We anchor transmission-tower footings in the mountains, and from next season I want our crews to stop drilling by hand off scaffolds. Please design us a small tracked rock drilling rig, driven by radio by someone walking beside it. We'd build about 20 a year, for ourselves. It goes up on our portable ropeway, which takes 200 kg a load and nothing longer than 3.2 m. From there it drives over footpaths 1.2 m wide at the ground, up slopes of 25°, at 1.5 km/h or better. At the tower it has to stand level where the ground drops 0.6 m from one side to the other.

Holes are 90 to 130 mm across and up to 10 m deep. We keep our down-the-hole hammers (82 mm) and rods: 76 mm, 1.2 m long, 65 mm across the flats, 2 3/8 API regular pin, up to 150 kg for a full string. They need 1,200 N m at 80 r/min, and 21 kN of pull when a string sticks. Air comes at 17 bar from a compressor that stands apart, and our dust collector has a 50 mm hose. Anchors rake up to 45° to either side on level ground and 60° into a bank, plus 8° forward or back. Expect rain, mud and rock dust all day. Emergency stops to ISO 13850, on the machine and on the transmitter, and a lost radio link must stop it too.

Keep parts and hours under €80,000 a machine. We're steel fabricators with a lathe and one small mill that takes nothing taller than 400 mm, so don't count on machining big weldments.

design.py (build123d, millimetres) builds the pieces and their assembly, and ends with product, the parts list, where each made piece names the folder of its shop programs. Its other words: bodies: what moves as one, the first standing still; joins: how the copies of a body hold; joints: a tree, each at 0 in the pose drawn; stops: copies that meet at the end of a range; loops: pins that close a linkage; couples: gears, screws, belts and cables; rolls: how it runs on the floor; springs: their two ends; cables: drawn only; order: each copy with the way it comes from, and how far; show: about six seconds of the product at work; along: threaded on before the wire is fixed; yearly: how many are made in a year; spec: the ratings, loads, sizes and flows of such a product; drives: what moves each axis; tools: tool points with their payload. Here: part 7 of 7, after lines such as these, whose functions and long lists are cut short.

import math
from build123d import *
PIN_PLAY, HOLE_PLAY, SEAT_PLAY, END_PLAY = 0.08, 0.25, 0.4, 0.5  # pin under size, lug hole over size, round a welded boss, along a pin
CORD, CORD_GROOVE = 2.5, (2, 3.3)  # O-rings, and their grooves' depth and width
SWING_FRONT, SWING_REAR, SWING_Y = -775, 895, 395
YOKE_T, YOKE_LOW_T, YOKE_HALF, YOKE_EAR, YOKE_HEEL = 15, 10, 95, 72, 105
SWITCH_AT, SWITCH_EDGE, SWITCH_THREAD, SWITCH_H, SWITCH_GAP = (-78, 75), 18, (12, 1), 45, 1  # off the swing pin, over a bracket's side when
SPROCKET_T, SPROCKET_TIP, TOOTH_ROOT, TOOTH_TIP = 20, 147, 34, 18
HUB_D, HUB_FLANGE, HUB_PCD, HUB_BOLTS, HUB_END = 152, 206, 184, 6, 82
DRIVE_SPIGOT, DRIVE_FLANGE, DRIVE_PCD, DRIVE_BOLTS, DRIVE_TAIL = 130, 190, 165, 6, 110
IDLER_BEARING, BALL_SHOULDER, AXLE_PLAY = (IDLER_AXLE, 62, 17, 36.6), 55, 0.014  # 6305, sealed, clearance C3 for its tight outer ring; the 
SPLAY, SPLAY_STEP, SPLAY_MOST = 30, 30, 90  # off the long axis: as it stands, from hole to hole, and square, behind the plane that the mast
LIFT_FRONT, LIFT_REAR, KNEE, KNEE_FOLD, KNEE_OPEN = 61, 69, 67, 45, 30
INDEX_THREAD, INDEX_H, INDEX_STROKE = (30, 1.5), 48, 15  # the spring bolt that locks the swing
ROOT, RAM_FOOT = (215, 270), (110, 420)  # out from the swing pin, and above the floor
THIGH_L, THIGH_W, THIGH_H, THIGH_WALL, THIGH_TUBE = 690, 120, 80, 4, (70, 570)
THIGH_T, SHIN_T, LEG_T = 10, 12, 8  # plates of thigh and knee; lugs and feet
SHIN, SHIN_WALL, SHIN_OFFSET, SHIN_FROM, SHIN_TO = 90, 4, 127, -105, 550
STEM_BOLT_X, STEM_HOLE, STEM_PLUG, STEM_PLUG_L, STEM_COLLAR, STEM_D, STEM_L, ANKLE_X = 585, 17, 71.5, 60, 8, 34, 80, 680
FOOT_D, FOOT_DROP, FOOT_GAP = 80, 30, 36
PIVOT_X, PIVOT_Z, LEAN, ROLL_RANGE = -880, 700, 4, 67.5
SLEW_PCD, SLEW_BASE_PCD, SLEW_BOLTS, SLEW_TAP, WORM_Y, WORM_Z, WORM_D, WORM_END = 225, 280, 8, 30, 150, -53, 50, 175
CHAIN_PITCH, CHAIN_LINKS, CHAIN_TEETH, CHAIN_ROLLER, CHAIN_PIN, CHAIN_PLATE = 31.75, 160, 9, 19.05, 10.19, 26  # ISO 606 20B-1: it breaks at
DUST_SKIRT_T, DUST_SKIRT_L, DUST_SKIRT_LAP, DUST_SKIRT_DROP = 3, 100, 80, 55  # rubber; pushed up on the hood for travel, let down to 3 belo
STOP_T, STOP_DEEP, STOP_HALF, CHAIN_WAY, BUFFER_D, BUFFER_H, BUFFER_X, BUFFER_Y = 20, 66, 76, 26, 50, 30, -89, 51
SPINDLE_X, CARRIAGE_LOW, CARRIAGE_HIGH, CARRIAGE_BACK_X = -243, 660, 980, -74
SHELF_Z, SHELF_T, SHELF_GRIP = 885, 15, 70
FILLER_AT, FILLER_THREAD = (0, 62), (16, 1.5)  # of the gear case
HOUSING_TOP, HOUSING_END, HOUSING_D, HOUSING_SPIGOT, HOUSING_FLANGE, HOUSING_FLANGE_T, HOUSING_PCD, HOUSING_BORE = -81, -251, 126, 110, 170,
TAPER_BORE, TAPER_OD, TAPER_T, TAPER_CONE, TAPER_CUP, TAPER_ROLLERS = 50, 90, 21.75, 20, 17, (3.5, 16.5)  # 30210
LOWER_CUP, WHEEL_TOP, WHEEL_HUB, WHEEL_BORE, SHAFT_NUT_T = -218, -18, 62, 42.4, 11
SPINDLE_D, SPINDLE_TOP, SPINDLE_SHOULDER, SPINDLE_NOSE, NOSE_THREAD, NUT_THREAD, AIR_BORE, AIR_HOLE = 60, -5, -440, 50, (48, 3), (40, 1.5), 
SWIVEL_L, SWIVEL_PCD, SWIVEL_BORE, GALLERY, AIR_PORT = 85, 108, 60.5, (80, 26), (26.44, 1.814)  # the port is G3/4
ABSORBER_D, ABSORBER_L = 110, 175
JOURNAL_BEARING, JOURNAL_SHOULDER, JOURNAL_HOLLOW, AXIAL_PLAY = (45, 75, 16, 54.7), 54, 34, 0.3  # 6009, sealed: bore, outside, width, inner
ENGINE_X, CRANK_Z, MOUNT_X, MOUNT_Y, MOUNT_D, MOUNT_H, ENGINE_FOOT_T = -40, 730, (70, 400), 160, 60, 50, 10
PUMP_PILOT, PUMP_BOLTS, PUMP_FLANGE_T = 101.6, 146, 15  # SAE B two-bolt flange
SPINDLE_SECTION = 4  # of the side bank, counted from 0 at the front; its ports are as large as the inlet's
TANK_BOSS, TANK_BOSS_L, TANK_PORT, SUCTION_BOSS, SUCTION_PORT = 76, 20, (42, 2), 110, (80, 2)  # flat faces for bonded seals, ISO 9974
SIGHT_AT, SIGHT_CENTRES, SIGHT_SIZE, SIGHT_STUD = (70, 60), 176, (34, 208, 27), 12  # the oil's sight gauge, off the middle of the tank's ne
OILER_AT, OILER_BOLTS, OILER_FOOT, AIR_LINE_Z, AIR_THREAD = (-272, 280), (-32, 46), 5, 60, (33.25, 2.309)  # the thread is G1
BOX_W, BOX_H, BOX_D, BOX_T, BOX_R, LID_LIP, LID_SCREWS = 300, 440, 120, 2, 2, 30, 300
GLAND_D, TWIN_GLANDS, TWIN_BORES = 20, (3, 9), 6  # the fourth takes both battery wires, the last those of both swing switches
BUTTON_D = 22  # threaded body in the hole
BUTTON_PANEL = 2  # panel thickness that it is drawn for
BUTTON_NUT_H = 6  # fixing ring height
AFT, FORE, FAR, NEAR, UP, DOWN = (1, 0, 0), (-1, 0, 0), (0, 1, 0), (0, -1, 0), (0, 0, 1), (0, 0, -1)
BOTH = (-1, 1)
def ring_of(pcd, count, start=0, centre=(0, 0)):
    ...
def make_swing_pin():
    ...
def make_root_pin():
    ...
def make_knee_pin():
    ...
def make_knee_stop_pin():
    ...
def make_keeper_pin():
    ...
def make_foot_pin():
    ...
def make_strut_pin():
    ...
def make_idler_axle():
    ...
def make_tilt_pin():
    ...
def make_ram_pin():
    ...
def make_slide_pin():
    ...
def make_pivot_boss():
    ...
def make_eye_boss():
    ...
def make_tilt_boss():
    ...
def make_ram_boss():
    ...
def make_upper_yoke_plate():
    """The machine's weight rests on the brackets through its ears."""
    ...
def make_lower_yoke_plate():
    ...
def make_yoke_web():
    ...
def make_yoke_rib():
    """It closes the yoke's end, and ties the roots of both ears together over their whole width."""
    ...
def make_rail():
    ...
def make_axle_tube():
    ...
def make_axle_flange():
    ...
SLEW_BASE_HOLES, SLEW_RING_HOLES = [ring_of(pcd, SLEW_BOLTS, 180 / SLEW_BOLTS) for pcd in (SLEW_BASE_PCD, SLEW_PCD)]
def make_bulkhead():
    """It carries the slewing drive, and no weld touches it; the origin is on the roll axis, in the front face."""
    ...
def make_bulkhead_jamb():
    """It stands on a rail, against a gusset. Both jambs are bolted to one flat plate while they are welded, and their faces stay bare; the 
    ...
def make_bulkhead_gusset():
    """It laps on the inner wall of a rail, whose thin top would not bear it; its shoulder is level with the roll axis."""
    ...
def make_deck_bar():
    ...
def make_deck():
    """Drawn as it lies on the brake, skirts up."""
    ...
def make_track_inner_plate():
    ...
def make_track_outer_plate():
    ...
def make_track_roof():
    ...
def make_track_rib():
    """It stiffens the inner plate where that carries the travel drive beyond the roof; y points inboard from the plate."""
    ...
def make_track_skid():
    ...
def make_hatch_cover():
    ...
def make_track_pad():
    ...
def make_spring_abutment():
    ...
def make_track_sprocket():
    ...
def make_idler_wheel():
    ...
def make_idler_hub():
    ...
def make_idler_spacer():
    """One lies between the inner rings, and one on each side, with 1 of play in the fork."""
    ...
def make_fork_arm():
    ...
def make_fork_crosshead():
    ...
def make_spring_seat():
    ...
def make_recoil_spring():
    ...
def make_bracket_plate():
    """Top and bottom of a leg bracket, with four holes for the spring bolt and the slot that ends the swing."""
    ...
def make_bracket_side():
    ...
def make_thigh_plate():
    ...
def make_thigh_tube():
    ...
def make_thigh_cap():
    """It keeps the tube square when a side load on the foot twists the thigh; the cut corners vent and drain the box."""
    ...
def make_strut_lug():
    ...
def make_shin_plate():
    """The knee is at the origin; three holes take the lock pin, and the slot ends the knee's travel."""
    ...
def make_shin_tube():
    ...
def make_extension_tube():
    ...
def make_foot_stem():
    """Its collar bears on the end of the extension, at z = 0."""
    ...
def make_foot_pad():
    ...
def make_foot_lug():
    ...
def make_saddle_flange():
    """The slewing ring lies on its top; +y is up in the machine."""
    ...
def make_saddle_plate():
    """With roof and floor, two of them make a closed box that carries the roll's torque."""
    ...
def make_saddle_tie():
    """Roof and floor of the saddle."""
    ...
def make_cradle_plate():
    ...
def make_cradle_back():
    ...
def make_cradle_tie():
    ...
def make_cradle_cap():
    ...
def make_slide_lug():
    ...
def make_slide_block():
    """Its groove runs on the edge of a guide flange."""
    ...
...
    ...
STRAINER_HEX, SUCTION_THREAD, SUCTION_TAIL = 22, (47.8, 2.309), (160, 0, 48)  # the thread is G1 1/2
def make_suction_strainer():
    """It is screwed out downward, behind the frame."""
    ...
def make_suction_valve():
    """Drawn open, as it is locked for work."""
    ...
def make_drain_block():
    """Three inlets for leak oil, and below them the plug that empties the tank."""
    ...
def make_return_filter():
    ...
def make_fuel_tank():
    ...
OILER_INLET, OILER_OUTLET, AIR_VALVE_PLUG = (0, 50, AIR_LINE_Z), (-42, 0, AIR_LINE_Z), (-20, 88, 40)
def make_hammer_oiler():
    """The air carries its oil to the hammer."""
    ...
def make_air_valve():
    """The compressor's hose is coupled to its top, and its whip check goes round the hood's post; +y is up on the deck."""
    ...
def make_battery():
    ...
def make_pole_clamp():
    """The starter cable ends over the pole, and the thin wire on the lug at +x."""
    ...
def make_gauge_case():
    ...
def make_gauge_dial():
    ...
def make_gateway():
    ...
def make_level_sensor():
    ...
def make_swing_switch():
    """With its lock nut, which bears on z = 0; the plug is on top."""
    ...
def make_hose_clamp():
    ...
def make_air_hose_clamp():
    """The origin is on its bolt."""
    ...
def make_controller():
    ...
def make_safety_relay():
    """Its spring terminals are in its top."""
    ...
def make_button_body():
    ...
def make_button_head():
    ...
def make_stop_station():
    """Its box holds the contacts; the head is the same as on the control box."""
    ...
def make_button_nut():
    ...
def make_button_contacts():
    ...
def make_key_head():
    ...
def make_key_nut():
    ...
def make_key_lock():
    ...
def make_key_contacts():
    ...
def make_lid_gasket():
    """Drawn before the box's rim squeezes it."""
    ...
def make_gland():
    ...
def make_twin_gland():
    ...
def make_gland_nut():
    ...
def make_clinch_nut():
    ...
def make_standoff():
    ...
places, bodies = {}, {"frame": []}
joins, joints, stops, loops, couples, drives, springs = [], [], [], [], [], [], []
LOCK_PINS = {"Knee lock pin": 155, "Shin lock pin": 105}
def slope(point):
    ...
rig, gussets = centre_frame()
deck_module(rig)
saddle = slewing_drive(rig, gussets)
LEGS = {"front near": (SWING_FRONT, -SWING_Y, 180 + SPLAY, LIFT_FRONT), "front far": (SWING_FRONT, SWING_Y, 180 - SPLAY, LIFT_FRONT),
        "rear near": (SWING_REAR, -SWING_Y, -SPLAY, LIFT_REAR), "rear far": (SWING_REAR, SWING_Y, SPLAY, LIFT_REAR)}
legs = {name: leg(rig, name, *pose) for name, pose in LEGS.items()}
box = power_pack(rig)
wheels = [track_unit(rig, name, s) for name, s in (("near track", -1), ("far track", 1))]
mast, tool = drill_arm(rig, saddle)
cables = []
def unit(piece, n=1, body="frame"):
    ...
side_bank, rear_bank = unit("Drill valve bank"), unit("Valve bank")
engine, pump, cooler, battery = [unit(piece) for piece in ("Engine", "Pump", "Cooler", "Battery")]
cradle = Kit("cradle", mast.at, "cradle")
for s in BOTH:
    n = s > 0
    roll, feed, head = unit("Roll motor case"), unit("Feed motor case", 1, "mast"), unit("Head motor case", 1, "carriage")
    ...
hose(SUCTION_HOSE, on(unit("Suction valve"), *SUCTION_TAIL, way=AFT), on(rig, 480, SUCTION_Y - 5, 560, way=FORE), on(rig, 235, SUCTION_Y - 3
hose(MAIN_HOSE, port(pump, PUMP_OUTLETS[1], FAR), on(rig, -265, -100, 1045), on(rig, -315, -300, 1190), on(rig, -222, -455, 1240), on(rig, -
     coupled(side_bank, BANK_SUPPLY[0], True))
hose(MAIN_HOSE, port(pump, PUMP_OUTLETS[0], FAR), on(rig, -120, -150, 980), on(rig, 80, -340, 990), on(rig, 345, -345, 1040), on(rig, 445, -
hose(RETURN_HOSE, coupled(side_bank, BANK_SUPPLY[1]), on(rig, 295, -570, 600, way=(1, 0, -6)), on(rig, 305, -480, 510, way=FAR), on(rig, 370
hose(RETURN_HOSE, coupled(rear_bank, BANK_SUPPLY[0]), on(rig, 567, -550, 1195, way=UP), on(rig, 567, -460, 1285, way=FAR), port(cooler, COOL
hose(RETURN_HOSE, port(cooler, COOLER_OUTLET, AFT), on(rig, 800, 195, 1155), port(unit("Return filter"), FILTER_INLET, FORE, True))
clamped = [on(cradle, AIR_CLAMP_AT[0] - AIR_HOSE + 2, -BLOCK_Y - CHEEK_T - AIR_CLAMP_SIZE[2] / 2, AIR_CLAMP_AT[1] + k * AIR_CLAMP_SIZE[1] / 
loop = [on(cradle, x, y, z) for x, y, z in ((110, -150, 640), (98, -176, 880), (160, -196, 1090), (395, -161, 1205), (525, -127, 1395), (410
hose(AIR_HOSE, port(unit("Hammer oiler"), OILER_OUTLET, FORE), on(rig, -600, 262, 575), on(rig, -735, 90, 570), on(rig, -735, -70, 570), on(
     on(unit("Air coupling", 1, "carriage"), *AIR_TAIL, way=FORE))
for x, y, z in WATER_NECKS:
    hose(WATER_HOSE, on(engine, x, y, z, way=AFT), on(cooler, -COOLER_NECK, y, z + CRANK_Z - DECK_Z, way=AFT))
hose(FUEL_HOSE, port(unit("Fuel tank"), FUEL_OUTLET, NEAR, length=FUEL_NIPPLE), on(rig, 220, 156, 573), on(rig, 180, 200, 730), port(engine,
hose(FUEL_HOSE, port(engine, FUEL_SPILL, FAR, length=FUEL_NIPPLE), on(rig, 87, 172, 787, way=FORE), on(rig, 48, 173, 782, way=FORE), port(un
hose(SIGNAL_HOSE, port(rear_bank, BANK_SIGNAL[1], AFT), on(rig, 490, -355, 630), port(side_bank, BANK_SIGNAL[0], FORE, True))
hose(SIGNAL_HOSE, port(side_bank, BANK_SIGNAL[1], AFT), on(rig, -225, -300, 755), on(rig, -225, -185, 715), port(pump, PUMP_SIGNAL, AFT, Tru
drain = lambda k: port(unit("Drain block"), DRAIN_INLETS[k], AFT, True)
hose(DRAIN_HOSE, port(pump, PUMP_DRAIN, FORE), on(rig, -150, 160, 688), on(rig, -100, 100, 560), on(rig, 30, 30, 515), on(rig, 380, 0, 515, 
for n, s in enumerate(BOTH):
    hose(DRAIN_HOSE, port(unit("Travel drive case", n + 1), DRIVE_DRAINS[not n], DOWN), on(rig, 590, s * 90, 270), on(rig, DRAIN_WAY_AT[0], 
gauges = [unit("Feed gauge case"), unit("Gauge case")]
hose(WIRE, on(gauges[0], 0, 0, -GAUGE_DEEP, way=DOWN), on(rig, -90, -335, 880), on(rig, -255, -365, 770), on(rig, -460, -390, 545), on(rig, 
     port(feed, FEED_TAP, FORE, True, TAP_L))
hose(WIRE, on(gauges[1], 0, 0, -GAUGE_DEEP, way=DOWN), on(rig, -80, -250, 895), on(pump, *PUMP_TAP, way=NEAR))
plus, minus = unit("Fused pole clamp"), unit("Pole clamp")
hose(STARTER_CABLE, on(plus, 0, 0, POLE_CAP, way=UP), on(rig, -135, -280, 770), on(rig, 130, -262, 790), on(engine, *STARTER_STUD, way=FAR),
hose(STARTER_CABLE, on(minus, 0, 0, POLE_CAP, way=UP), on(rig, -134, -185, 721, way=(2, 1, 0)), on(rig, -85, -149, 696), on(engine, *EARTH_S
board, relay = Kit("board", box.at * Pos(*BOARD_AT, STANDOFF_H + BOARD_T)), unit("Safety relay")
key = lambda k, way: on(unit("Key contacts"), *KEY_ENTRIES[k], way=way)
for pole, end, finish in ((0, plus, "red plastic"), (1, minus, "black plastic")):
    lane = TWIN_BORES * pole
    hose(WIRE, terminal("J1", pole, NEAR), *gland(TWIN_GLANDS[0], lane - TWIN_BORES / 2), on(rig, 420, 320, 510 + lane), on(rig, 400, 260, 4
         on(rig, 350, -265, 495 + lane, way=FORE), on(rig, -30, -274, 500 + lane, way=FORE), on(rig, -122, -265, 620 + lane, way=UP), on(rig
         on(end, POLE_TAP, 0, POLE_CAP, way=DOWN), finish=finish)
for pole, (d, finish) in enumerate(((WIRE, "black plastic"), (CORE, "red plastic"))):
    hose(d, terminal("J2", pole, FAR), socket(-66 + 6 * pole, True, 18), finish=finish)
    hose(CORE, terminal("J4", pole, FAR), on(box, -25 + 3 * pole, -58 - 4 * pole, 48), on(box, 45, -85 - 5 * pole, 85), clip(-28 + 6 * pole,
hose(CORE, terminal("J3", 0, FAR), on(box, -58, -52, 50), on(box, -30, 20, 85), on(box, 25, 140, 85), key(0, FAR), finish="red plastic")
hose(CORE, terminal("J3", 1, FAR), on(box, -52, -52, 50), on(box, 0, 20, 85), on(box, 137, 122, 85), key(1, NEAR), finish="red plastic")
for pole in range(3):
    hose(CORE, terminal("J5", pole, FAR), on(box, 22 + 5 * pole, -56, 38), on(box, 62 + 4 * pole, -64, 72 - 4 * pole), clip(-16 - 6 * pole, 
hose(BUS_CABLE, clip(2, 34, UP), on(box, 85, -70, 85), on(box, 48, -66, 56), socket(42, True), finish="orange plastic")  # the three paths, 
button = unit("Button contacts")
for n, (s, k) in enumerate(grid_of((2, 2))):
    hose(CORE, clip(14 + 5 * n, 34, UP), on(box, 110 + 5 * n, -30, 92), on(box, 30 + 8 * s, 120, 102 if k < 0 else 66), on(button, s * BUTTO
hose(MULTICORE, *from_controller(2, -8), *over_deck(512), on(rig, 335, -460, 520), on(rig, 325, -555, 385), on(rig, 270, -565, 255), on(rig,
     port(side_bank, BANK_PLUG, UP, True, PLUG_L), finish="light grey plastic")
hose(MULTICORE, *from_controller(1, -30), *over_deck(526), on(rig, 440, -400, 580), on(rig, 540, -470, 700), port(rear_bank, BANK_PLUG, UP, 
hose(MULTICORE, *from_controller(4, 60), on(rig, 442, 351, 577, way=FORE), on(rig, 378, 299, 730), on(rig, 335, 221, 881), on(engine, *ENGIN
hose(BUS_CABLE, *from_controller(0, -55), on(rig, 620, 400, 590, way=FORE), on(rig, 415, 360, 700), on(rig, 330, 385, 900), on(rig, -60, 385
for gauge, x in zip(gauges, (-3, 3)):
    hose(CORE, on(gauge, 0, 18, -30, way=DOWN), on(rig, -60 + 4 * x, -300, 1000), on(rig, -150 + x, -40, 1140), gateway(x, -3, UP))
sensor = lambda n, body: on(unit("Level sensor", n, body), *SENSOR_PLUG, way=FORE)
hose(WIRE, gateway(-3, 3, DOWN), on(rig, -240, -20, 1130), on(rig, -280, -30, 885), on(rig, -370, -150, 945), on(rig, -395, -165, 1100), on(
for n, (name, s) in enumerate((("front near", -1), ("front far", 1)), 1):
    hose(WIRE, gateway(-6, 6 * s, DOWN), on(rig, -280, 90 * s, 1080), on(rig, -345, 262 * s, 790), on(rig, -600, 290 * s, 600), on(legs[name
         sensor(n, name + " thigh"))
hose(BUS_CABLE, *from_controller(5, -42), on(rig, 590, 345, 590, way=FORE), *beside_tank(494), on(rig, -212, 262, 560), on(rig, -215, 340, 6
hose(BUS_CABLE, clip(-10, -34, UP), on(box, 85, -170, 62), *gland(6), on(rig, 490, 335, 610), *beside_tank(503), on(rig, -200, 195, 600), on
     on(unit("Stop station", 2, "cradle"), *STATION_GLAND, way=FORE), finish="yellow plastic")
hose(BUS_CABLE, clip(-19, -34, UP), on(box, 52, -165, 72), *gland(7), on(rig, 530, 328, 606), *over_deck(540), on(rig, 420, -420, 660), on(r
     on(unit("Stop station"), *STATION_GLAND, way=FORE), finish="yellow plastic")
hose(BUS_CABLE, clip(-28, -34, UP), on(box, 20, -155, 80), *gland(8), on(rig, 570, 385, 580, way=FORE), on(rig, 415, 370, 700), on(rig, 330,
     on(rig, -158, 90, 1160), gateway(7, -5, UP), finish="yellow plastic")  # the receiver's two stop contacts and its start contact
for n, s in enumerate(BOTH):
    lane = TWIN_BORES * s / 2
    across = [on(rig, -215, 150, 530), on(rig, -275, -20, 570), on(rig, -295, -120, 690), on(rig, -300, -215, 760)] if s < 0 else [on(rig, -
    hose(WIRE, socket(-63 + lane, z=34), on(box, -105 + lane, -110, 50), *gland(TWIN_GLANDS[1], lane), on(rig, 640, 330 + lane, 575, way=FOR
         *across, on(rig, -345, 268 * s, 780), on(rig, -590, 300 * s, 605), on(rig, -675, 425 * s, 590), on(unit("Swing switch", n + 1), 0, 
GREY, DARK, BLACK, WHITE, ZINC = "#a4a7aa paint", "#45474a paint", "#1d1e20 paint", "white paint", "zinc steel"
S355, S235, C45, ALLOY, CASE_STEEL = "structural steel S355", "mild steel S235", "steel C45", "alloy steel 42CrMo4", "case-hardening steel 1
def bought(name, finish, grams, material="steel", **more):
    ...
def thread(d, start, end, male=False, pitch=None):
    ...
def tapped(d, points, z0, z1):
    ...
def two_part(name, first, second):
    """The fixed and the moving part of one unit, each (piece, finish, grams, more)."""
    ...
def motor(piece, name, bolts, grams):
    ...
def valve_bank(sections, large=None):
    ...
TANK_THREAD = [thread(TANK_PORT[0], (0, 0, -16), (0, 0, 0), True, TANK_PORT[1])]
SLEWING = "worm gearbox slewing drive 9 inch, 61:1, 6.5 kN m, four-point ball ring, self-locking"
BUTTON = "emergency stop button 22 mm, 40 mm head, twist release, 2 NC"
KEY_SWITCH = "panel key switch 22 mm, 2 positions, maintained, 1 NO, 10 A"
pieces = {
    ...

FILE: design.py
    "Shaft nut": bought("bearing lock nut KMK 8, M40 x 1.5, 58 x 11, self-locking", "steel", 100, threads=[thread(NUT_THREAD[0], (0, 0, 0), (0, 0, SHAFT_NUT_T), pitch=NUT_THREAD[1])]),
    "Lip seal": bought("rotary shaft seal 60 x 80 x 8, type A, nbr", "black rubber", 39, "rubber NBR"),
    "Air seal": bought("rotary pressure seal ring 60 x 72 x 7, nbr, 25 bar", "black rubber", 9, "rubber NBR"),
    "Filler plug": bought("breather plug M16 x 1.5 with bonded seal", ZINC, 45, threads=[thread(FILLER_THREAD[0], (0, 0, -12), (0, 0, 0), True, FILLER_THREAD[1])]),
    "Edge trim": bought("edge trim for 4 mm sheet, nbr", "black rubber", 40, "rubber NBR"),
    "Grommet": bought("grommet for a 50 mm hole in 4 mm sheet, nbr", "black rubber", 12, "rubber NBR"),
    "Lid gasket": bought("self-adhesive closed-cell epdm foam strip 10 x 3", "black foam", 7, "foam"),
    "Buffer": bought("rubber buffer 50 x 30 M10, one stud, 80 Shore A", "black rubber", 110, "rubber NR", threads=[thread(10, (0, 0, -STOP_T), (0, 0, 0), True)]),
    "Engine mount": bought("rubber buffer mount 60 x 50 M10, two tapped holes", "black rubber", 260, "rubber NR", threads=tapped(10, [(0, 0)], 0, 15) + tapped(10, [(0, 0)], MOUNT_H, MOUNT_H - 15)),
    "Rubber track": bought("rubber track belt 180 x 72 x 41 with steel cores", "black rubber", 34000, "rubber NR"),
    **two_part("hydraulic travel motor 16 cm3 with planetary gearbox 36:1, counterbalance valve and spring brake, 200 bar",
               ("Travel drive case", BLACK, 13000, {"threads": tapped(12, ring_of(DRIVE_PCD, DRIVE_BOLTS), DRIVE_FACE, DRIVE_FACE + 20)}),
               ("Travel drive hub", DARK, 8000, {"threads": tapped(10, ring_of(HUB_PCD, HUB_BOLTS), -SPROCKET_T / 2, HUB_BACK + 1)})),
    **two_part("hydraulic cylinder 63/35 x 240 with pilot check valves and overload relief valves set to 210 bar, eyes for 35 mm pins, 210 bar", ("Leg cylinder barrel", GREY, 7800), ("Leg cylinder rod", "chrome", 5200)),
    **two_part("hydraulic cylinder 90/70 x 120 with counterbalance valves of pilot ratio 8:1 set to 210 bar, hollow rod and rod extension, eyes for 40 mm pins, 210 bar", ("Tilt cylinder barrel", GREY, 15500), ("Tilt cylinder rod", "chrome", 17000)),
    **two_part("hydraulic cylinder 50/30 x 520 with counterbalance valves of pilot ratio 8:1 set to 250 bar, eyes for 25 mm pins, 250 bar", ("Slide cylinder barrel", DARK, 6500), ("Slide cylinder rod", "chrome", 4450)),
    **two_part("gas spring with eyes 10/22, stroke 200, length 504, 300 N", ("Gas spring tube", "black paint", 200), ("Gas spring rod", DARK, 170)),
    **motor("Roll motor", "hydraulic orbital motor 100 cm3, 235 N m at 175 bar", 2, 6000),
    **motor("Head motor", "hydraulic orbital motor 315 cm3, 570 N m at 135 bar", 4, 8400),
    **motor("Feed motor", "hydraulic orbital motor 400 cm3 with spring brake and counterbalance valve, both piloted ahead of a reducing valve of 10 to 65 bar for one way with a test coupling at its outlet, 870 N m at 160 bar", 4, 14500),
    "Slewing housing": bought(SLEWING, DARK, 24000, "ductile iron", threads=tapped(16, SLEW_BASE_HOLES, SLEW_BASE, SLEW_BASE + SLEW_TAP) + [thread(12, (WORM_END, y, z), (WORM_END - 20, y, z)) for y, z in SLEW_MOTOR_HOLES]),
    "Slewing ring": bought(SLEWING, DARK, 19000, threads=tapped(16, SLEW_RING_HOLES, 0, -SLEW_TAP)),
    "Slewing worm": bought(SLEWING, "steel", 4000),
    "Feed chain": bought(f"roller chain 20B-1, simplex, 95 kN, {CHAIN_LINKS} pitches", "blackened steel", 18800),
    "Crown sprocket": bought(f"idler sprocket 20B-1, {CHAIN_TEETH} teeth, bore 34", "steel", 1100, C45),
    "Shock absorber": bought("shock absorber sub for air hammers 110 x 175, M48 x 3 box to 2 3/8 API regular box", "#8a8c8e paint", 9500, threads=[thread(NOSE_THREAD[0], (0, 0, 0), (0, 0, -SPINDLE_NOSE - 4), pitch=NOSE_THREAD[1])]),
    "Air coupling": bought("swivel elbow G3/4 with tail for a 19 mm air hose, 25 bar", ZINC, 320, threads=[thread(AIR_PORT[0], (0, 0, -16), (0, 0, 0), True, AIR_PORT[1])]),
    "Hammer oiler": bought("in-line oiler for air hammers, 1 l, G1, 25 bar", DARK, 4200, threads=[thread(AIR_THREAD[0], OILER_INLET, Vector(OILER_INLET) - Vector(0, 20, 0), pitch=AIR_THREAD[1])]),
    "Air valve": bought("solenoid air valve G1, normally closed, venting its outlet, 25 bar, 12 V 1 A, with claw coupling", "brass", 1600, "brass", threads=[thread(AIR_THREAD[0], (0, 0, -17), (0, 0, 0), True, AIR_THREAD[1])]),
    "Engine": bought("turbocharged diesel engine, three cylinders, 1.1 l, 23 kW at 2,600 r/min, with starter, 12 V 40 A alternator, air cleaner, shielded silencer, fan guard and SAE B pump adaptor", DARK, 116000,
                     threads=[thread(12, (0, s * PUMP_BOLTS / 2, 0), (25, s * PUMP_BOLTS / 2, 0)) for s in BOTH]),
    "Rain cap": bought("air intake rain cap 60, with its clip", DARK, 300),
    "Pump": bought("load-sensing constant-power axial piston pump 28 cm3, 200 bar, margin 14 bar, SAE B", BLACK, 16000, "cast iron"),
    "Cooler": bought("radiator and oil cooler pack, 25 kW", BLACK, 19000, "aluminium"),
    "Valve bank": valve_bank("6 sections of 25 l/min"),
    "Drill valve bank": valve_bank("5 sections of 25 l/min and one of 65", SPINDLE_SECTION),
    "Filler cap": bought("filler breather M42 x 2 with dipstick", ZINC, 250, threads=TANK_THREAD),
    "Sight gauge": bought(f"oil level sight gauge, {SIGHT_CENTRES} between two hollow bolts M12, with seals", DARK, 230,
                          threads=[thread(12, (0, s * SIGHT_CENTRES / 2, -SIGHT_STUD), (0, s * SIGHT_CENTRES / 2, 0), True) for s in BOTH]),

    "Suction strainer": bought("tank-mounted suction strainer 125 micron, 130 l/min, M80 x 2 to G1 1/2", ZINC, 1300,
                               threads=[thread(SUCTION_PORT[0], (0, 0, -18), (0, 0, 0), True, SUCTION_PORT[1]), thread(SUCTION_THREAD[0], (0, 0, STRAINER_HEX), (0, 0, 0), pitch=SUCTION_THREAD[1])]),
    "Suction valve": bought("lockable ball valve G1 1/2, full bore, with swivel elbow and tail for a 38 mm hose", ZINC, 2100, threads=[thread(SUCTION_THREAD[0], (0, 0, -18), (0, 0, 0), True, SUCTION_THREAD[1])]),
    "Drain block": bought("leak oil block with three quick couplers and drain plug, swivel stud M42 x 2", ZINC, 1100, threads=TANK_THREAD),
    "Return filter": bought("spin-on return filter 10 micron, 80 l/min, with check valve, quick coupler and swivel stud M42 x 2", BLACK, 1900, threads=TANK_THREAD),
    "Fuel tank": bought("diesel tank 24 l with slanted neck and cap", BLACK, 3800, "aluminium"),
    "Battery": bought("starter battery 12 V 44 Ah, lead-acid", "black plastic", 12000, "PP"),
    "Fused pole clamp": bought("battery plus clamp with cover, starter stud and 30 A fuse", "red plastic", 110, "brass"),
    "Pole clamp": bought("battery minus clamp with cover", "black plastic", 80, "brass"),
    **two_part("panel pressure gauge 63 with transmitter and spring clip, 0 to 250 bar", ("Gauge case", "black paint", 220), ("Gauge dial", "white paint", 5)),
    **two_part("panel pressure gauge 63 with transmitter and spring clip, 0 to 100 bar", ("Feed gauge case", "black paint", 220), ("Feed gauge dial", "white paint", 5)),
    "Gateway": bought("radio receiver to IEC 62745 with cellular gateway, sold with its belt transmitter and stop button: two stop contacts PL d, one dry start contact, 12 V 5 W, CAN, IP67", "white plastic", 900, "ASA"),
    "Swing switch": bought("inductive proximity sensor M12 x 1, flush, range 4, with lock nut and plug, 12 V, IP67", "stainless steel", 30, "brass",
                           threads=[thread(SWITCH_THREAD[0], (0, 0, SWITCH_GAP - YOKE_T), (0, 0, 0), True, SWITCH_THREAD[1])]),
    "Level sensor": bought("two-axis inclination sensor, 12 V, CAN, IP67", "anodised aluminium", 160, "aluminium"),
    "Hose clamp": bought("twin hose clamp DIN 3015-3, 2 x 25", "black plastic", 45, "PP"),
    "Air hose clamp": bought("hose clamp for 30 mm, one bolt", "black plastic", 60, "PP"),
    "Controller": bought("mobile CAN controller 12 V with inclination sensor, 32 outputs of 2 A with freewheel diodes, in three groups with their own supplies, IP67", "aluminium", 1300, "aluminium"),
    "Safety relay": bought("safety relay 12 V with four two-channel stop inputs, cross-fault and weld monitoring, monitored reset by a dry contact on its own supply, three force-guided paths of 8 A, PL e", "yellow plastic", 240, "PA6"),
    **two_part("emergency stop station, 40 mm head, twist release, 2 NC, with gland, IP67", ("Stop station", "yellow plastic", 160, {"material": "pa6"}), ("Station button", "red plastic", 14, {"material": "pa6"})),
    "Button body": bought(BUTTON, "black plastic", 14, "pa6", threads=[thread(BUTTON_D, (0, 0, -13), (0, 0, -0.5), True, 1.5)]),
    "Button head": bought(BUTTON, "red plastic", 14, "pa6"),
    "Button nut": bought(BUTTON, "grey plastic", 4, "pa6", threads=[thread(BUTTON_D, (0, 0, -BUTTON_PANEL - BUTTON_NUT_H), (0, 0, -BUTTON_PANEL), pitch=1.5)]),
    "Button contacts": bought(BUTTON, "grey plastic", 28, "pa6"),
    "Key head": bought(KEY_SWITCH, "black plastic", 12, "pa6", threads=[thread(BUTTON_D, (0, 0, -BOX_T), (0, 0, -16), True, 1.5)]),
    "Key nut": bought(KEY_SWITCH, "grey plastic", 2.5, "pa6", threads=[thread(BUTTON_D, (0, 0, -BOX_T), (0, 0, -BOX_T - 5), pitch=1.5)]),
    "Key lock": bought(KEY_SWITCH, "chrome", 24, "zinc alloy"),
    "Key contacts": bought(KEY_SWITCH, "grey plastic", 20, "pa6"),
    "Twin gland": bought("cable gland M20 x 1.5 with insert for two cables of 5 mm, nylon, IP68", "black plastic", 11, "PA6", threads=[thread(GLAND_D, (0, 0, -9), (0, 0, 0), True, 1.5)]),
    "Gland": bought("cable gland M20 x 1.5, cable 7 to 13 mm, nylon, IP68", "black plastic", 10, "PA6", threads=[thread(GLAND_D, (0, 0, -9), (0, 0, 0), True, 1.5)]),
    "Gland nut": bought("hex lock nut M20 x 1.5, nylon", "black plastic", 2, "PA6", threads=[thread(GLAND_D, (0, 0, 0), (0, 0, 5), pitch=1.5)]),
}


def copies(name, piece):
    return [place * piece for place in places[name]]


if __name__ == "__main__":
    assembly = Compound(children=[
        *copies("Rail", make_rail()),  # Rail
        *copies("Axle tube", make_axle_tube()),  # Axle tube
        *copies("Axle flange", make_axle_flange()),  # Axle flange
        *copies("Yoke web", make_yoke_web()),  # Yoke web
        *copies("Yoke rib", make_yoke_rib()),  # Yoke rib
        *copies("Lower yoke plate", make_lower_yoke_plate()),  # Lower yoke plate
        *copies("Upper yoke plate", make_upper_yoke_plate()),  # Upper yoke plate
        *copies("Bulkhead", make_bulkhead()),  # Bulkhead
        *copies("Bulkhead gusset", make_bulkhead_gusset()),  # Bulkhead gusset
        *copies("Bulkhead jamb", make_bulkhead_jamb()),  # Bulkhead jamb
        *copies("Bolt M16x40", make_hex_bolt(16, 40)),  # Bolt M16x40
        *copies("Deck bar", make_deck_bar()),  # Deck bar
        *copies("Deck", make_deck()),  # Deck
        *copies("Post", make_post()),  # Post
        *copies("Battery frame", make_battery_frame()),  # Battery frame
        *copies("Side stand", make_side_stand()),  # Side stand
        *copies("Rear stand", make_rear_stand()),  # Rear stand
        *copies("Stand brace", make_stand_brace()),  # Stand brace
        *copies("Edge trim", make_edge_trim()),  # Edge trim
        *copies("Grommet", make_grommet()),  # Grommet
        *copies("Bolt M12x20", make_hex_bolt(12, 20)),  # Bolt M12x20
        *copies("Slewing housing", make_slewing_housing()),  # Slewing housing
        *copies("Slewing ring", make_slewing_ring()),  # Slewing ring
        *copies("Slewing worm", make_slewing_worm()),  # Slewing worm
        *copies("Roll motor case", make_roll_motor_case()),  # Roll motor case
        *copies("Roll motor shaft", make_motor_shaft()),  # Roll motor shaft
        *copies("Screw M12x30", make_cap_screw(12, 30)),  # Screw M12x30
        *copies("Bolt M16x50", make_hex_bolt(16, 50)),  # Bolt M16x50
        *copies("Saddle flange", make_saddle_flange()),  # Saddle flange
        *copies("Saddle plate", make_saddle_plate()),  # Saddle plate
        *copies("Tilt boss", make_tilt_boss()),  # Tilt boss
        *copies("Ram boss", make_ram_boss()),  # Ram boss
        *copies("Saddle tie", make_saddle_tie()),  # Saddle tie
        *copies("Bush 40", make_bush(40)),  # Bush 40
        *copies("Bracket plate", make_bracket_plate()),  # Bracket plate
        *copies("Pivot boss", make_pivot_boss()),  # Pivot boss
        *copies("Bracket side", make_bracket_side()),  # Bracket side
        *copies("Eye boss", make_eye_boss()),  # Eye boss
        *copies("Thigh tube", make_thigh_tube()),  # Thigh tube
        *copies("Thigh cap", make_thigh_cap()),  # Thigh cap
        *copies("Strut lug", make_strut_lug()),  # Strut lug
        *copies("Thigh plate", make_thigh_plate()),  # Thigh plate
        *copies("Bush 35", make_bush(35)),  # Bush 35
        *copies("Shin tube", make_shin_tube()),  # Shin tube
        *copies("Catch pin", make_catch_pin()),  # Catch pin
        *copies("Shin plate", make_shin_plate()),  # Shin plate
        *copies("Foot pad", make_foot_pad()),  # Foot pad
        *copies("Foot lug", make_foot_lug()),  # Foot lug
        *copies("Extension tube", make_extension_tube()),  # Extension tube
        *copies("Foot stem", make_foot_stem()),  # Foot stem
        *copies("Bolt M16x110", make_hex_bolt(16, 110)),  # Bolt M16x110
        *copies("Lock nut M16", make_lock_nut(16)),  # Lock nut M16
        *copies("Foot pin", make_foot_pin()),  # Foot pin
        *copies("Circlip 16", make_circlip(16)),  # Circlip 16
        *copies("Shim pack 16", make_shim_pack(16)),  # Shim pack 16
        *copies("Shin lock pin", make_lock_pin(LOCK_PINS["Shin lock pin"])),  # Shin lock pin
        *copies("Knee pin", make_knee_pin()),  # Knee pin
        *copies("Circlip 35", make_circlip(35)),  # Circlip 35
        *copies("Shim pack 35", make_shim_pack(35)),  # Shim pack 35
        *copies("Knee stop pin", make_knee_stop_pin()),  # Knee stop pin
        *copies("Circlip 12", make_circlip(12)),  # Circlip 12
        *copies("Shim pack 12", make_shim_pack(12)),  # Shim pack 12
        *copies("Knee lock pin", make_lock_pin(LOCK_PINS["Knee lock pin"])),  # Knee lock pin
        *copies("Gas spring tube", make_gas_spring_tube()),  # Gas spring tube
        *copies("Gas spring rod", make_gas_spring_rod()),  # Gas spring rod
        *copies("Strut pin", make_strut_pin()),  # Strut pin
        *copies("Circlip 8", make_circlip(8)),  # Circlip 8
        *copies("Shim pack 8", make_shim_pack(8)),  # Shim pack 8
        *copies("Root pin", make_root_pin()),  # Root pin
        *copies("Leg cylinder barrel", make_leg_cylinder_barrel()),  # Leg cylinder barrel
        *copies("Leg cylinder rod", make_leg_cylinder_rod()),  # Leg cylinder rod
        *copies("Swing pin", make_swing_pin()),  # Swing pin
        *copies("Screw M12x25", make_cap_screw(12, 25)),  # Screw M12x25
        *copies("Index bolt body", make_index_bolt_body()),  # Index bolt body
        *copies("Index bolt pin", make_index_bolt_pin()),  # Index bolt pin
        *copies("Swing switch", make_swing_switch()),  # Swing switch
        *copies("Drill valve bank", make_valve_bank(SPINDLE_SECTION)),  # Drill valve bank
        *copies("Valve bank", make_valve_bank()),  # Valve bank
        *copies("Work coupler", make_work_coupler()),  # Work coupler
        *copies("Main coupler", make_main_coupler()),  # Main coupler
        *copies("Bolt M10x16", make_hex_bolt(10, 16)),  # Bolt M10x16
        *copies("Control box", make_control_box()),  # Control box
        *copies("Clinch nut", make_clinch_nut()),  # Clinch nut
        *copies("Standoff", make_standoff()),  # Standoff
        *copies("Safety relay", make_safety_relay()),  # Safety relay
        *copies("Stop board", make_stop_board()),  # Stop board
        *copies("Screw M3x6", make_button_screw(3, 6)),  # Screw M3x6
        *copies("Gland", make_gland()),  # Gland
        *copies("Twin gland", make_twin_gland()),  # Twin gland
        *copies("Gland nut", make_gland_nut()),  # Gland nut
        *copies("Button body", make_button_body()),  # Button body
        *copies("Button head", make_button_head()),  # Button head
        *copies("Button nut", make_button_nut()),  # Button nut
        *copies("Button contacts", make_button_contacts()),  # Button contacts
        *copies("Key head", make_key_head()),  # Key head
        *copies("Key lock", make_key_lock()),  # Key lock
        *copies("Key nut", make_key_nut()),  # Key nut
        *copies("Key contacts", make_key_contacts()),  # Key contacts
        *copies("Bolt M10x20", make_hex_bolt(10, 20)),  # Bolt M10x20
        *copies("Lock nut M10", make_lock_nut(10)),  # Lock nut M10
        *copies("Controller", make_controller()),  # Controller
        *copies("Bolt M8x25", make_hex_bolt(8, 25)),  # Bolt M8x25
        *copies("Lock nut M8", make_lock_nut(8)),  # Lock nut M8
        *copies("Control lid", make_control_lid()),  # Control lid
        *copies("Lid gasket", make_lid_gasket()),  # Lid gasket
        *copies("Screw M6x12", make_cap_screw(6, 12)),  # Screw M6x12
        *copies("Cooler", make_cooler()),  # Cooler
        *copies("Bolt M10x25", make_hex_bolt(10, 25)),  # Bolt M10x25
        *copies("Engine mount", make_engine_mount()),  # Engine mount
        *copies("Engine", make_engine()),  # Engine
        *copies("Pump", make_pump()),  # Pump
        *copies("Screw M12x35", make_cap_screw(12, 35)),  # Screw M12x35
        *copies("Hammer oiler", make_hammer_oiler()),  # Hammer oiler
        *copies("Air valve", make_air_valve()),  # Air valve
        *copies("Fuel tank", make_fuel_tank()),  # Fuel tank
        *copies("Battery", make_battery()),  # Battery
        *copies("Fused pole clamp", make_pole_clamp()),  # Fused pole clamp
        *copies("Pole clamp", make_pole_clamp()),  # Pole clamp
        *copies("Battery bar", make_battery_bar()),  # Battery bar
        *copies("Bolt M8x200", make_hex_bolt(8, 200)),  # Bolt M8x200
        *copies("Tank front", make_tank_front()),  # Tank front
        *copies("Tank back", make_tank_back()),  # Tank back
        *copies("Tank end", make_tank_end()),  # Tank end
        *copies("Tank sight end", make_tank_sight_end()),  # Tank sight end
        *copies("Sight gauge", make_sight_gauge()),  # Sight gauge
        *copies("Tank leg", make_tank_leg()),  # Tank leg
        *copies("Tank boss", make_tank_boss()),  # Tank boss
        *copies("Tank baffle", make_tank_baffle()),  # Tank baffle
        *copies("Suction boss", make_suction_boss()),  # Suction boss
        *copies("Manhole ring", make_manhole_ring()),  # Manhole ring
        *copies("Manhole gasket", make_manhole_gasket()),  # Manhole gasket
        *copies("Manhole cover", make_manhole_cover()),  # Manhole cover
        *copies("Bolt M8x14", make_hex_bolt(8, 14)),  # Bolt M8x14
        *copies("Bonded seal M42", make_bonded_seal("M42")),  # Bonded seal M42
        *copies("Bonded seal M80", make_bonded_seal("M80")),  # Bonded seal M80
        *copies("Suction valve", make_suction_valve()),  # Suction valve
        *copies("Suction strainer", make_suction_strainer()),  # Suction strainer
        *copies("Drain block", make_drain_block()),  # Drain block
        *copies("Filler cap", make_filler_cap()),  # Filler cap
        *copies("Return filter", make_return_filter()),  # Return filter
        *copies("Hood", make_hood()),  # Hood
        *copies("Gauge case", make_gauge_case()),  # Gauge case
        *copies("Gauge dial", make_gauge_dial()),  # Gauge dial
        *copies("Feed gauge case", make_gauge_case()),  # Feed gauge case
        *copies("Feed gauge dial", make_gauge_dial()),  # Feed gauge dial
        *copies("Gateway", make_gateway()),  # Gateway
        *copies("Bolt M8x20", make_hex_bolt(8, 20)),  # Bolt M8x20
        *copies("Screw M8x45", make_button_screw(8, 45)),  # Screw M8x45
        *copies("Rain cap", make_rain_cap()),  # Rain cap
        *copies("Track inner plate", make_track_inner_plate()),  # Track inner plate
        *copies("Track pad", make_track_pad()),  # Track pad
        *copies("Track rib", make_track_rib()),  # Track rib
        *copies("Spring abutment", make_spring_abutment()),  # Spring abutment
        *copies("Track outer plate", make_track_outer_plate()),  # Track outer plate
        *copies("Track roof", make_track_roof()),  # Track roof
        *copies("Track skid", make_track_skid()),  # Track skid
        *copies("Hatch cover", make_hatch_cover()),  # Hatch cover
        *copies("Bolt M8x10", make_hex_bolt(8, 10)),  # Bolt M8x10
        *copies("Fork crosshead", make_fork_crosshead()),  # Fork crosshead
        *copies("Fork arm", make_fork_arm()),  # Fork arm
        *copies("Tension rod", make_tension_rod()),  # Tension rod
        *copies("Jam nut M20", make_jam_nut(20)),  # Jam nut M20
        *copies("Nut M20", make_nut(20)),  # Nut M20
        *copies("Spring seat", make_spring_seat()),  # Spring seat
        *copies("Recoil spring", make_recoil_spring()),  # Recoil spring
        *copies("Idler hub", make_idler_hub()),  # Idler hub
        *copies("Idler wheel", make_idler_wheel()),  # Idler wheel
        *copies("Idler bearing outer ring", make_ball_outer_ring(IDLER_BEARING)),  # Idler bearing outer ring
        *copies("Idler bearing inner ring", make_ball_inner_ring(IDLER_BEARING)),  # Idler bearing inner ring
        *copies("Idler spacer", make_idler_spacer()),  # Idler spacer
        *copies("Idler axle", make_idler_axle()),  # Idler axle
        *copies("Circlip 25", make_circlip(25)),  # Circlip 25
        *copies("Shim pack 25", make_shim_pack(25)),  # Shim pack 25
        *copies("Roller", make_roller()),  # Roller
        *copies("Roller axle", make_roller_axle()),  # Roller axle
        *copies("Roller shim", make_roller_shim()),  # Roller shim
        *copies("Bolt M12x30", make_hex_bolt(12, 30)),  # Bolt M12x30
        *copies("Travel drive case", make_travel_drive_case()),  # Travel drive case
        *copies("Travel drive hub", make_travel_drive_hub()),  # Travel drive hub
        *copies("Track sprocket", make_track_sprocket()),  # Track sprocket
        *copies("Screw M10x35", make_cap_screw(10, 35)),  # Screw M10x35
        *copies("Rubber track", make_rubber_track()),  # Rubber track
        *copies("Bolt M16x30", make_hex_bolt(16, 30)),  # Bolt M16x30
        *copies("Beam tube", make_beam_tube()),  # Beam tube
        *copies("Guide flange", make_guide_flange()),  # Guide flange
        *copies("Feed cheek", make_feed_cheek()),  # Feed cheek
        *copies("Beam flange", make_beam_flange()),  # Beam flange
        *copies("Feed roof", make_feed_roof()),  # Feed roof
        *copies("Feed back", make_feed_back()),  # Feed back
        *copies("Feed floor", make_feed_floor()),  # Feed floor
        *copies("Foot table", make_foot_table()),  # Foot table
        *copies("Dust hood", make_dust_hood()),  # Dust hood
        *copies("Foot skirt", make_foot_skirt()),  # Foot skirt
        *copies("Foot back", make_foot_back()),  # Foot back
        *copies("Foot rib", make_foot_rib()),  # Foot rib
        *copies("Tie lug", make_tie_lug()),  # Tie lug
        *copies("Dust skirt", make_dust_skirt()),  # Dust skirt
        *copies("Skirt clip", make_skirt_clip()),  # Skirt clip
        *copies("Foot sole", make_foot_sole()),  # Foot sole
        *copies("Crown cap", make_crown_cap()),  # Crown cap
        *copies("Crown cheek", make_crown_cheek()),  # Crown cheek
        *copies("Crown strap", make_crown_strap()),  # Crown strap
        *copies("Lifting lug", make_lifting_lug()),  # Lifting lug
        *copies("Slide lug", make_slide_lug()),  # Slide lug
        *copies("Feed stop", make_feed_stop()),  # Feed stop
        *copies("Stop angle", make_stop_angle()),  # Stop angle
        *copies("Buffer", make_buffer()),  # Buffer
        *copies("Guide collar", make_guide_collar()),  # Guide collar
        *copies("Dust stub", make_dust_stub()),  # Dust stub
        *copies("Holder rail", make_holder_rail()),  # Holder rail
        *copies("Guide bush", make_guide_bush()),  # Guide bush
        *copies("Holding fork", make_holding_fork()),  # Holding fork
        *copies("Washer M10", make_washer()),  # Washer M10
        *copies("Holder bridge", make_holder_bridge()),  # Holder bridge
        *copies("Plunger body", make_plunger_body()),  # Plunger body
        *copies("Plunger pin", make_plunger_pin()),  # Plunger pin
        *copies("Feed sprocket", make_feed_sprocket()),  # Feed sprocket
        *copies("Journal bearing inner ring", make_ball_inner_ring(JOURNAL_BEARING)),  # Journal bearing inner ring
        *copies("Journal bearing outer ring", make_ball_outer_ring(JOURNAL_BEARING)),  # Journal bearing outer ring
        *copies("Bearing cartridge", make_bearing_cartridge()),  # Bearing cartridge
        *copies("Bearing cover", make_bearing_cover()),  # Bearing cover
        *copies("Screw M12x40", make_cap_screw(12, 40)),  # Screw M12x40
        *copies("Feed motor case", make_feed_motor_case()),  # Feed motor case
        *copies("Feed motor shaft", make_motor_shaft()),  # Feed motor shaft
        *copies("Crown sprocket", make_crown_sprocket()),  # Crown sprocket
        *copies("Bush 30", make_bush(30)),  # Bush 30
        *copies("Crown axle", make_crown_axle()),  # Crown axle
        *copies("Bolt M12x110", make_hex_bolt(12, 110)),  # Bolt M12x110
        *copies("Jam nut M12", make_jam_nut(12)),  # Jam nut M12
        *copies("Carriage back", make_carriage_back()),  # Carriage back
        *copies("Chain dog", make_chain_dog()),  # Chain dog
        *copies("Chain anchor", make_chain_anchor()),  # Chain anchor
        *copies("Carriage side", make_carriage_side()),  # Carriage side
        *copies("Shelf", make_shelf()),  # Shelf
        *copies("Shelf gusset", make_shelf_gusset()),  # Shelf gusset
        *copies("Shelf rib", make_shelf_rib()),  # Shelf rib
        *copies("Striker", make_striker()),  # Striker
        *copies("Bearing housing", make_bearing_housing()),  # Bearing housing
        *copies("Housing O-ring", make_o_ring(HOUSING_SPIGOT - 2 * CORD_GROOVE[0])),  # Housing O-ring
        *copies("Taper bearing cup", make_taper_cup()),  # Taper bearing cup
        *copies("Taper bearing cone", make_taper_cone()),  # Taper bearing cone
        *copies("Spindle", make_spindle()),  # Spindle
        *copies("Gear case", make_gear_case()),  # Gear case
        *copies("Screw M10x30", make_cap_screw(10, 30)),  # Screw M10x30
        *copies("Spindle wheel", make_spindle_wheel()),  # Spindle wheel
        *copies("Shaft nut", make_shaft_nut()),  # Shaft nut
        *copies("Dowel", make_dowel()),  # Dowel
        *copies("Air swivel", make_air_swivel()),  # Air swivel
        *copies("Lip seal", make_lip_seal()),  # Lip seal
        *copies("Air seal", make_air_seal()),  # Air seal
        *copies("Swivel O-ring", make_o_ring(TAPER_OD - 2 * CORD_GROOVE[0])),  # Swivel O-ring
        *copies("Air port seal", make_bonded_seal("G3/4")),  # Air port seal
        *copies("Air coupling", make_air_coupling()),  # Air coupling
        *copies("Screw M8x100", make_cap_screw(8, 100)),  # Screw M8x100
        *copies("Shock absorber", make_shock_absorber()),  # Shock absorber
        *copies("Screw M8x35", make_cap_screw(8, 35)),  # Screw M8x35
        *copies("Filler plug", make_filler_plug()),  # Filler plug
        *copies("Head motor case", make_head_motor_case()),  # Head motor case
        *copies("Head motor shaft", make_motor_shaft()),  # Head motor shaft
        *copies("Pinion", make_pinion()),  # Pinion
        *copies("Slide block", make_slide_block()),  # Slide block
        *copies("Block shim", make_block_shim()),  # Block shim
        *copies("Block dowel", make_block_dowel()),  # Block dowel
        *copies("Grease nipple", make_grease_nipple()),  # Grease nipple
        *copies("Feed chain", make_feed_chain()),  # Feed chain
        *copies("Keeper pin", make_keeper_pin()),  # Keeper pin
        *copies("Cradle back", make_cradle_back()),  # Cradle back
        *copies("Cradle plate", make_cradle_plate()),  # Cradle plate
        *copies("Cradle tie", make_cradle_tie()),  # Cradle tie
        *copies("Cradle cap", make_cradle_cap()),  # Cradle cap
        *copies("Slide cylinder barrel", make_slide_cylinder_barrel()),  # Slide cylinder barrel
        *copies("Slide cylinder rod", make_slide_cylinder_rod()),  # Slide cylinder rod
        *copies("Slide pin", make_slide_pin()),  # Slide pin
        *copies("Level sensor", make_level_sensor()),  # Level sensor
        *copies("Hose clamp", make_hose_clamp()),  # Hose clamp
        *copies("Bolt M8x45", make_hex_bolt(8, 45)),  # Bolt M8x45
        *copies("Air hose clamp", make_air_hose_clamp()),  # Air hose clamp
        *copies("Bolt M8x55", make_hex_bolt(8, 55)),  # Bolt M8x55
        *copies("Stop station", make_stop_station()),  # Stop station
        *copies("Station button", make_button_head()),  # Station button
        *copies("Tilt pin", make_tilt_pin()),  # Tilt pin
        *copies("Circlip 40", make_circlip(40)),  # Circlip 40
        *copies("Shim pack 40", make_shim_pack(40)),  # Shim pack 40
        *copies("Tilt cylinder barrel", make_tilt_cylinder_barrel()),  # Tilt cylinder barrel
        *copies("Tilt cylinder rod", make_tilt_cylinder_rod()),  # Tilt cylinder rod
        *copies("Ram pin", make_ram_pin()),  # Ram pin
    ])

ankle = (Pos(THIGH_L, 0, 0) * Rot(0, 180 - KNEE, 0) * Pos(ANKLE_X, 0, SHIN_OFFSET)).position
grounded = math.degrees(math.asin((FOOT_DROP + LEG_T + END_PLAY - ROOT[1]) / ankle.length)) - slope((ankle.X, ankle.Z))  # the lift at which a foot stands on level ground
lowered = {f"{name} {joint}": s * (grounded - pose[3]) for name, pose in LEGS.items() for joint, s in (("lift", 1), ("ankle", -1))}
front = {name: math.copysign(SPLAY_MOST - SPLAY, x * y) for name, (x, y, *_) in LEGS.items() if x == SWING_FRONT}

product = {
    "name": "Tracked modular rock-anchor drill with four spider legs",
    "yearly": 20,
    "pieces": pieces, "bodies": bodies, "joins": joins, "joints": joints, "stops": stops, "loops": loops, "couples": couples, "drives": drives, "springs": springs, "cables": cables,
    "tools": [tool],
    "order": rig.steps,
    "rolls": {"along": FORE, "wheels": wheels},
    "show": [
        {"move": {"roll": 400}, "seconds": 1.2},
        {"move": {name + " swing bolt": INDEX_STROKE for name in front}, "seconds": 0.2},
        {"move": {**{name + " swing": square for name, square in front.items()}, "tilt": 5}, "seconds": 1},
        {"move": {name + " swing bolt": 0 for name in front}, "seconds": 0.2},
        {"move": {**lowered, "feed": 1000}, "seconds": 1.4},
        {"move": {"arm roll": 30, "tilt": -LEAN}, "seconds": 1},
        {"move": {"mast slide": -340, "dust skirt": DUST_SKIRT_DROP}, "seconds": 0.8},
        {"move": {"feed": -150, "spindle": 1440}, "seconds": 2.5, "steady": True},
        {"move": {"feed": 500}, "seconds": 0.8},
    ],
    "spec": {
        "grams": 1450000,
        "volts": 12,
        "loads": [{"on": tool["on"], "newtons": 21000, "way": mast.way(DOWN), "at": tool["at"]},  # the feed's whole pull, on a stuck string
                  {"joint": "spindle", "newton_metres": 1200}, {"in": "Air swivel-1", "bar": 17}],
        "flows": [{"of": "air", "bar": 17, "bore": AIR_HOLE - 2,  # from the air hose to the rods
                   "in": unit("Air coupling").point(Vector(AIR_TAIL) - Vector(5, 0, 0)), "out": mast.point((SPINDLE_X, 0, SHELF_Z + SPINDLE_SHOULDER - ABSORBER_L + 10))}],
    },
}
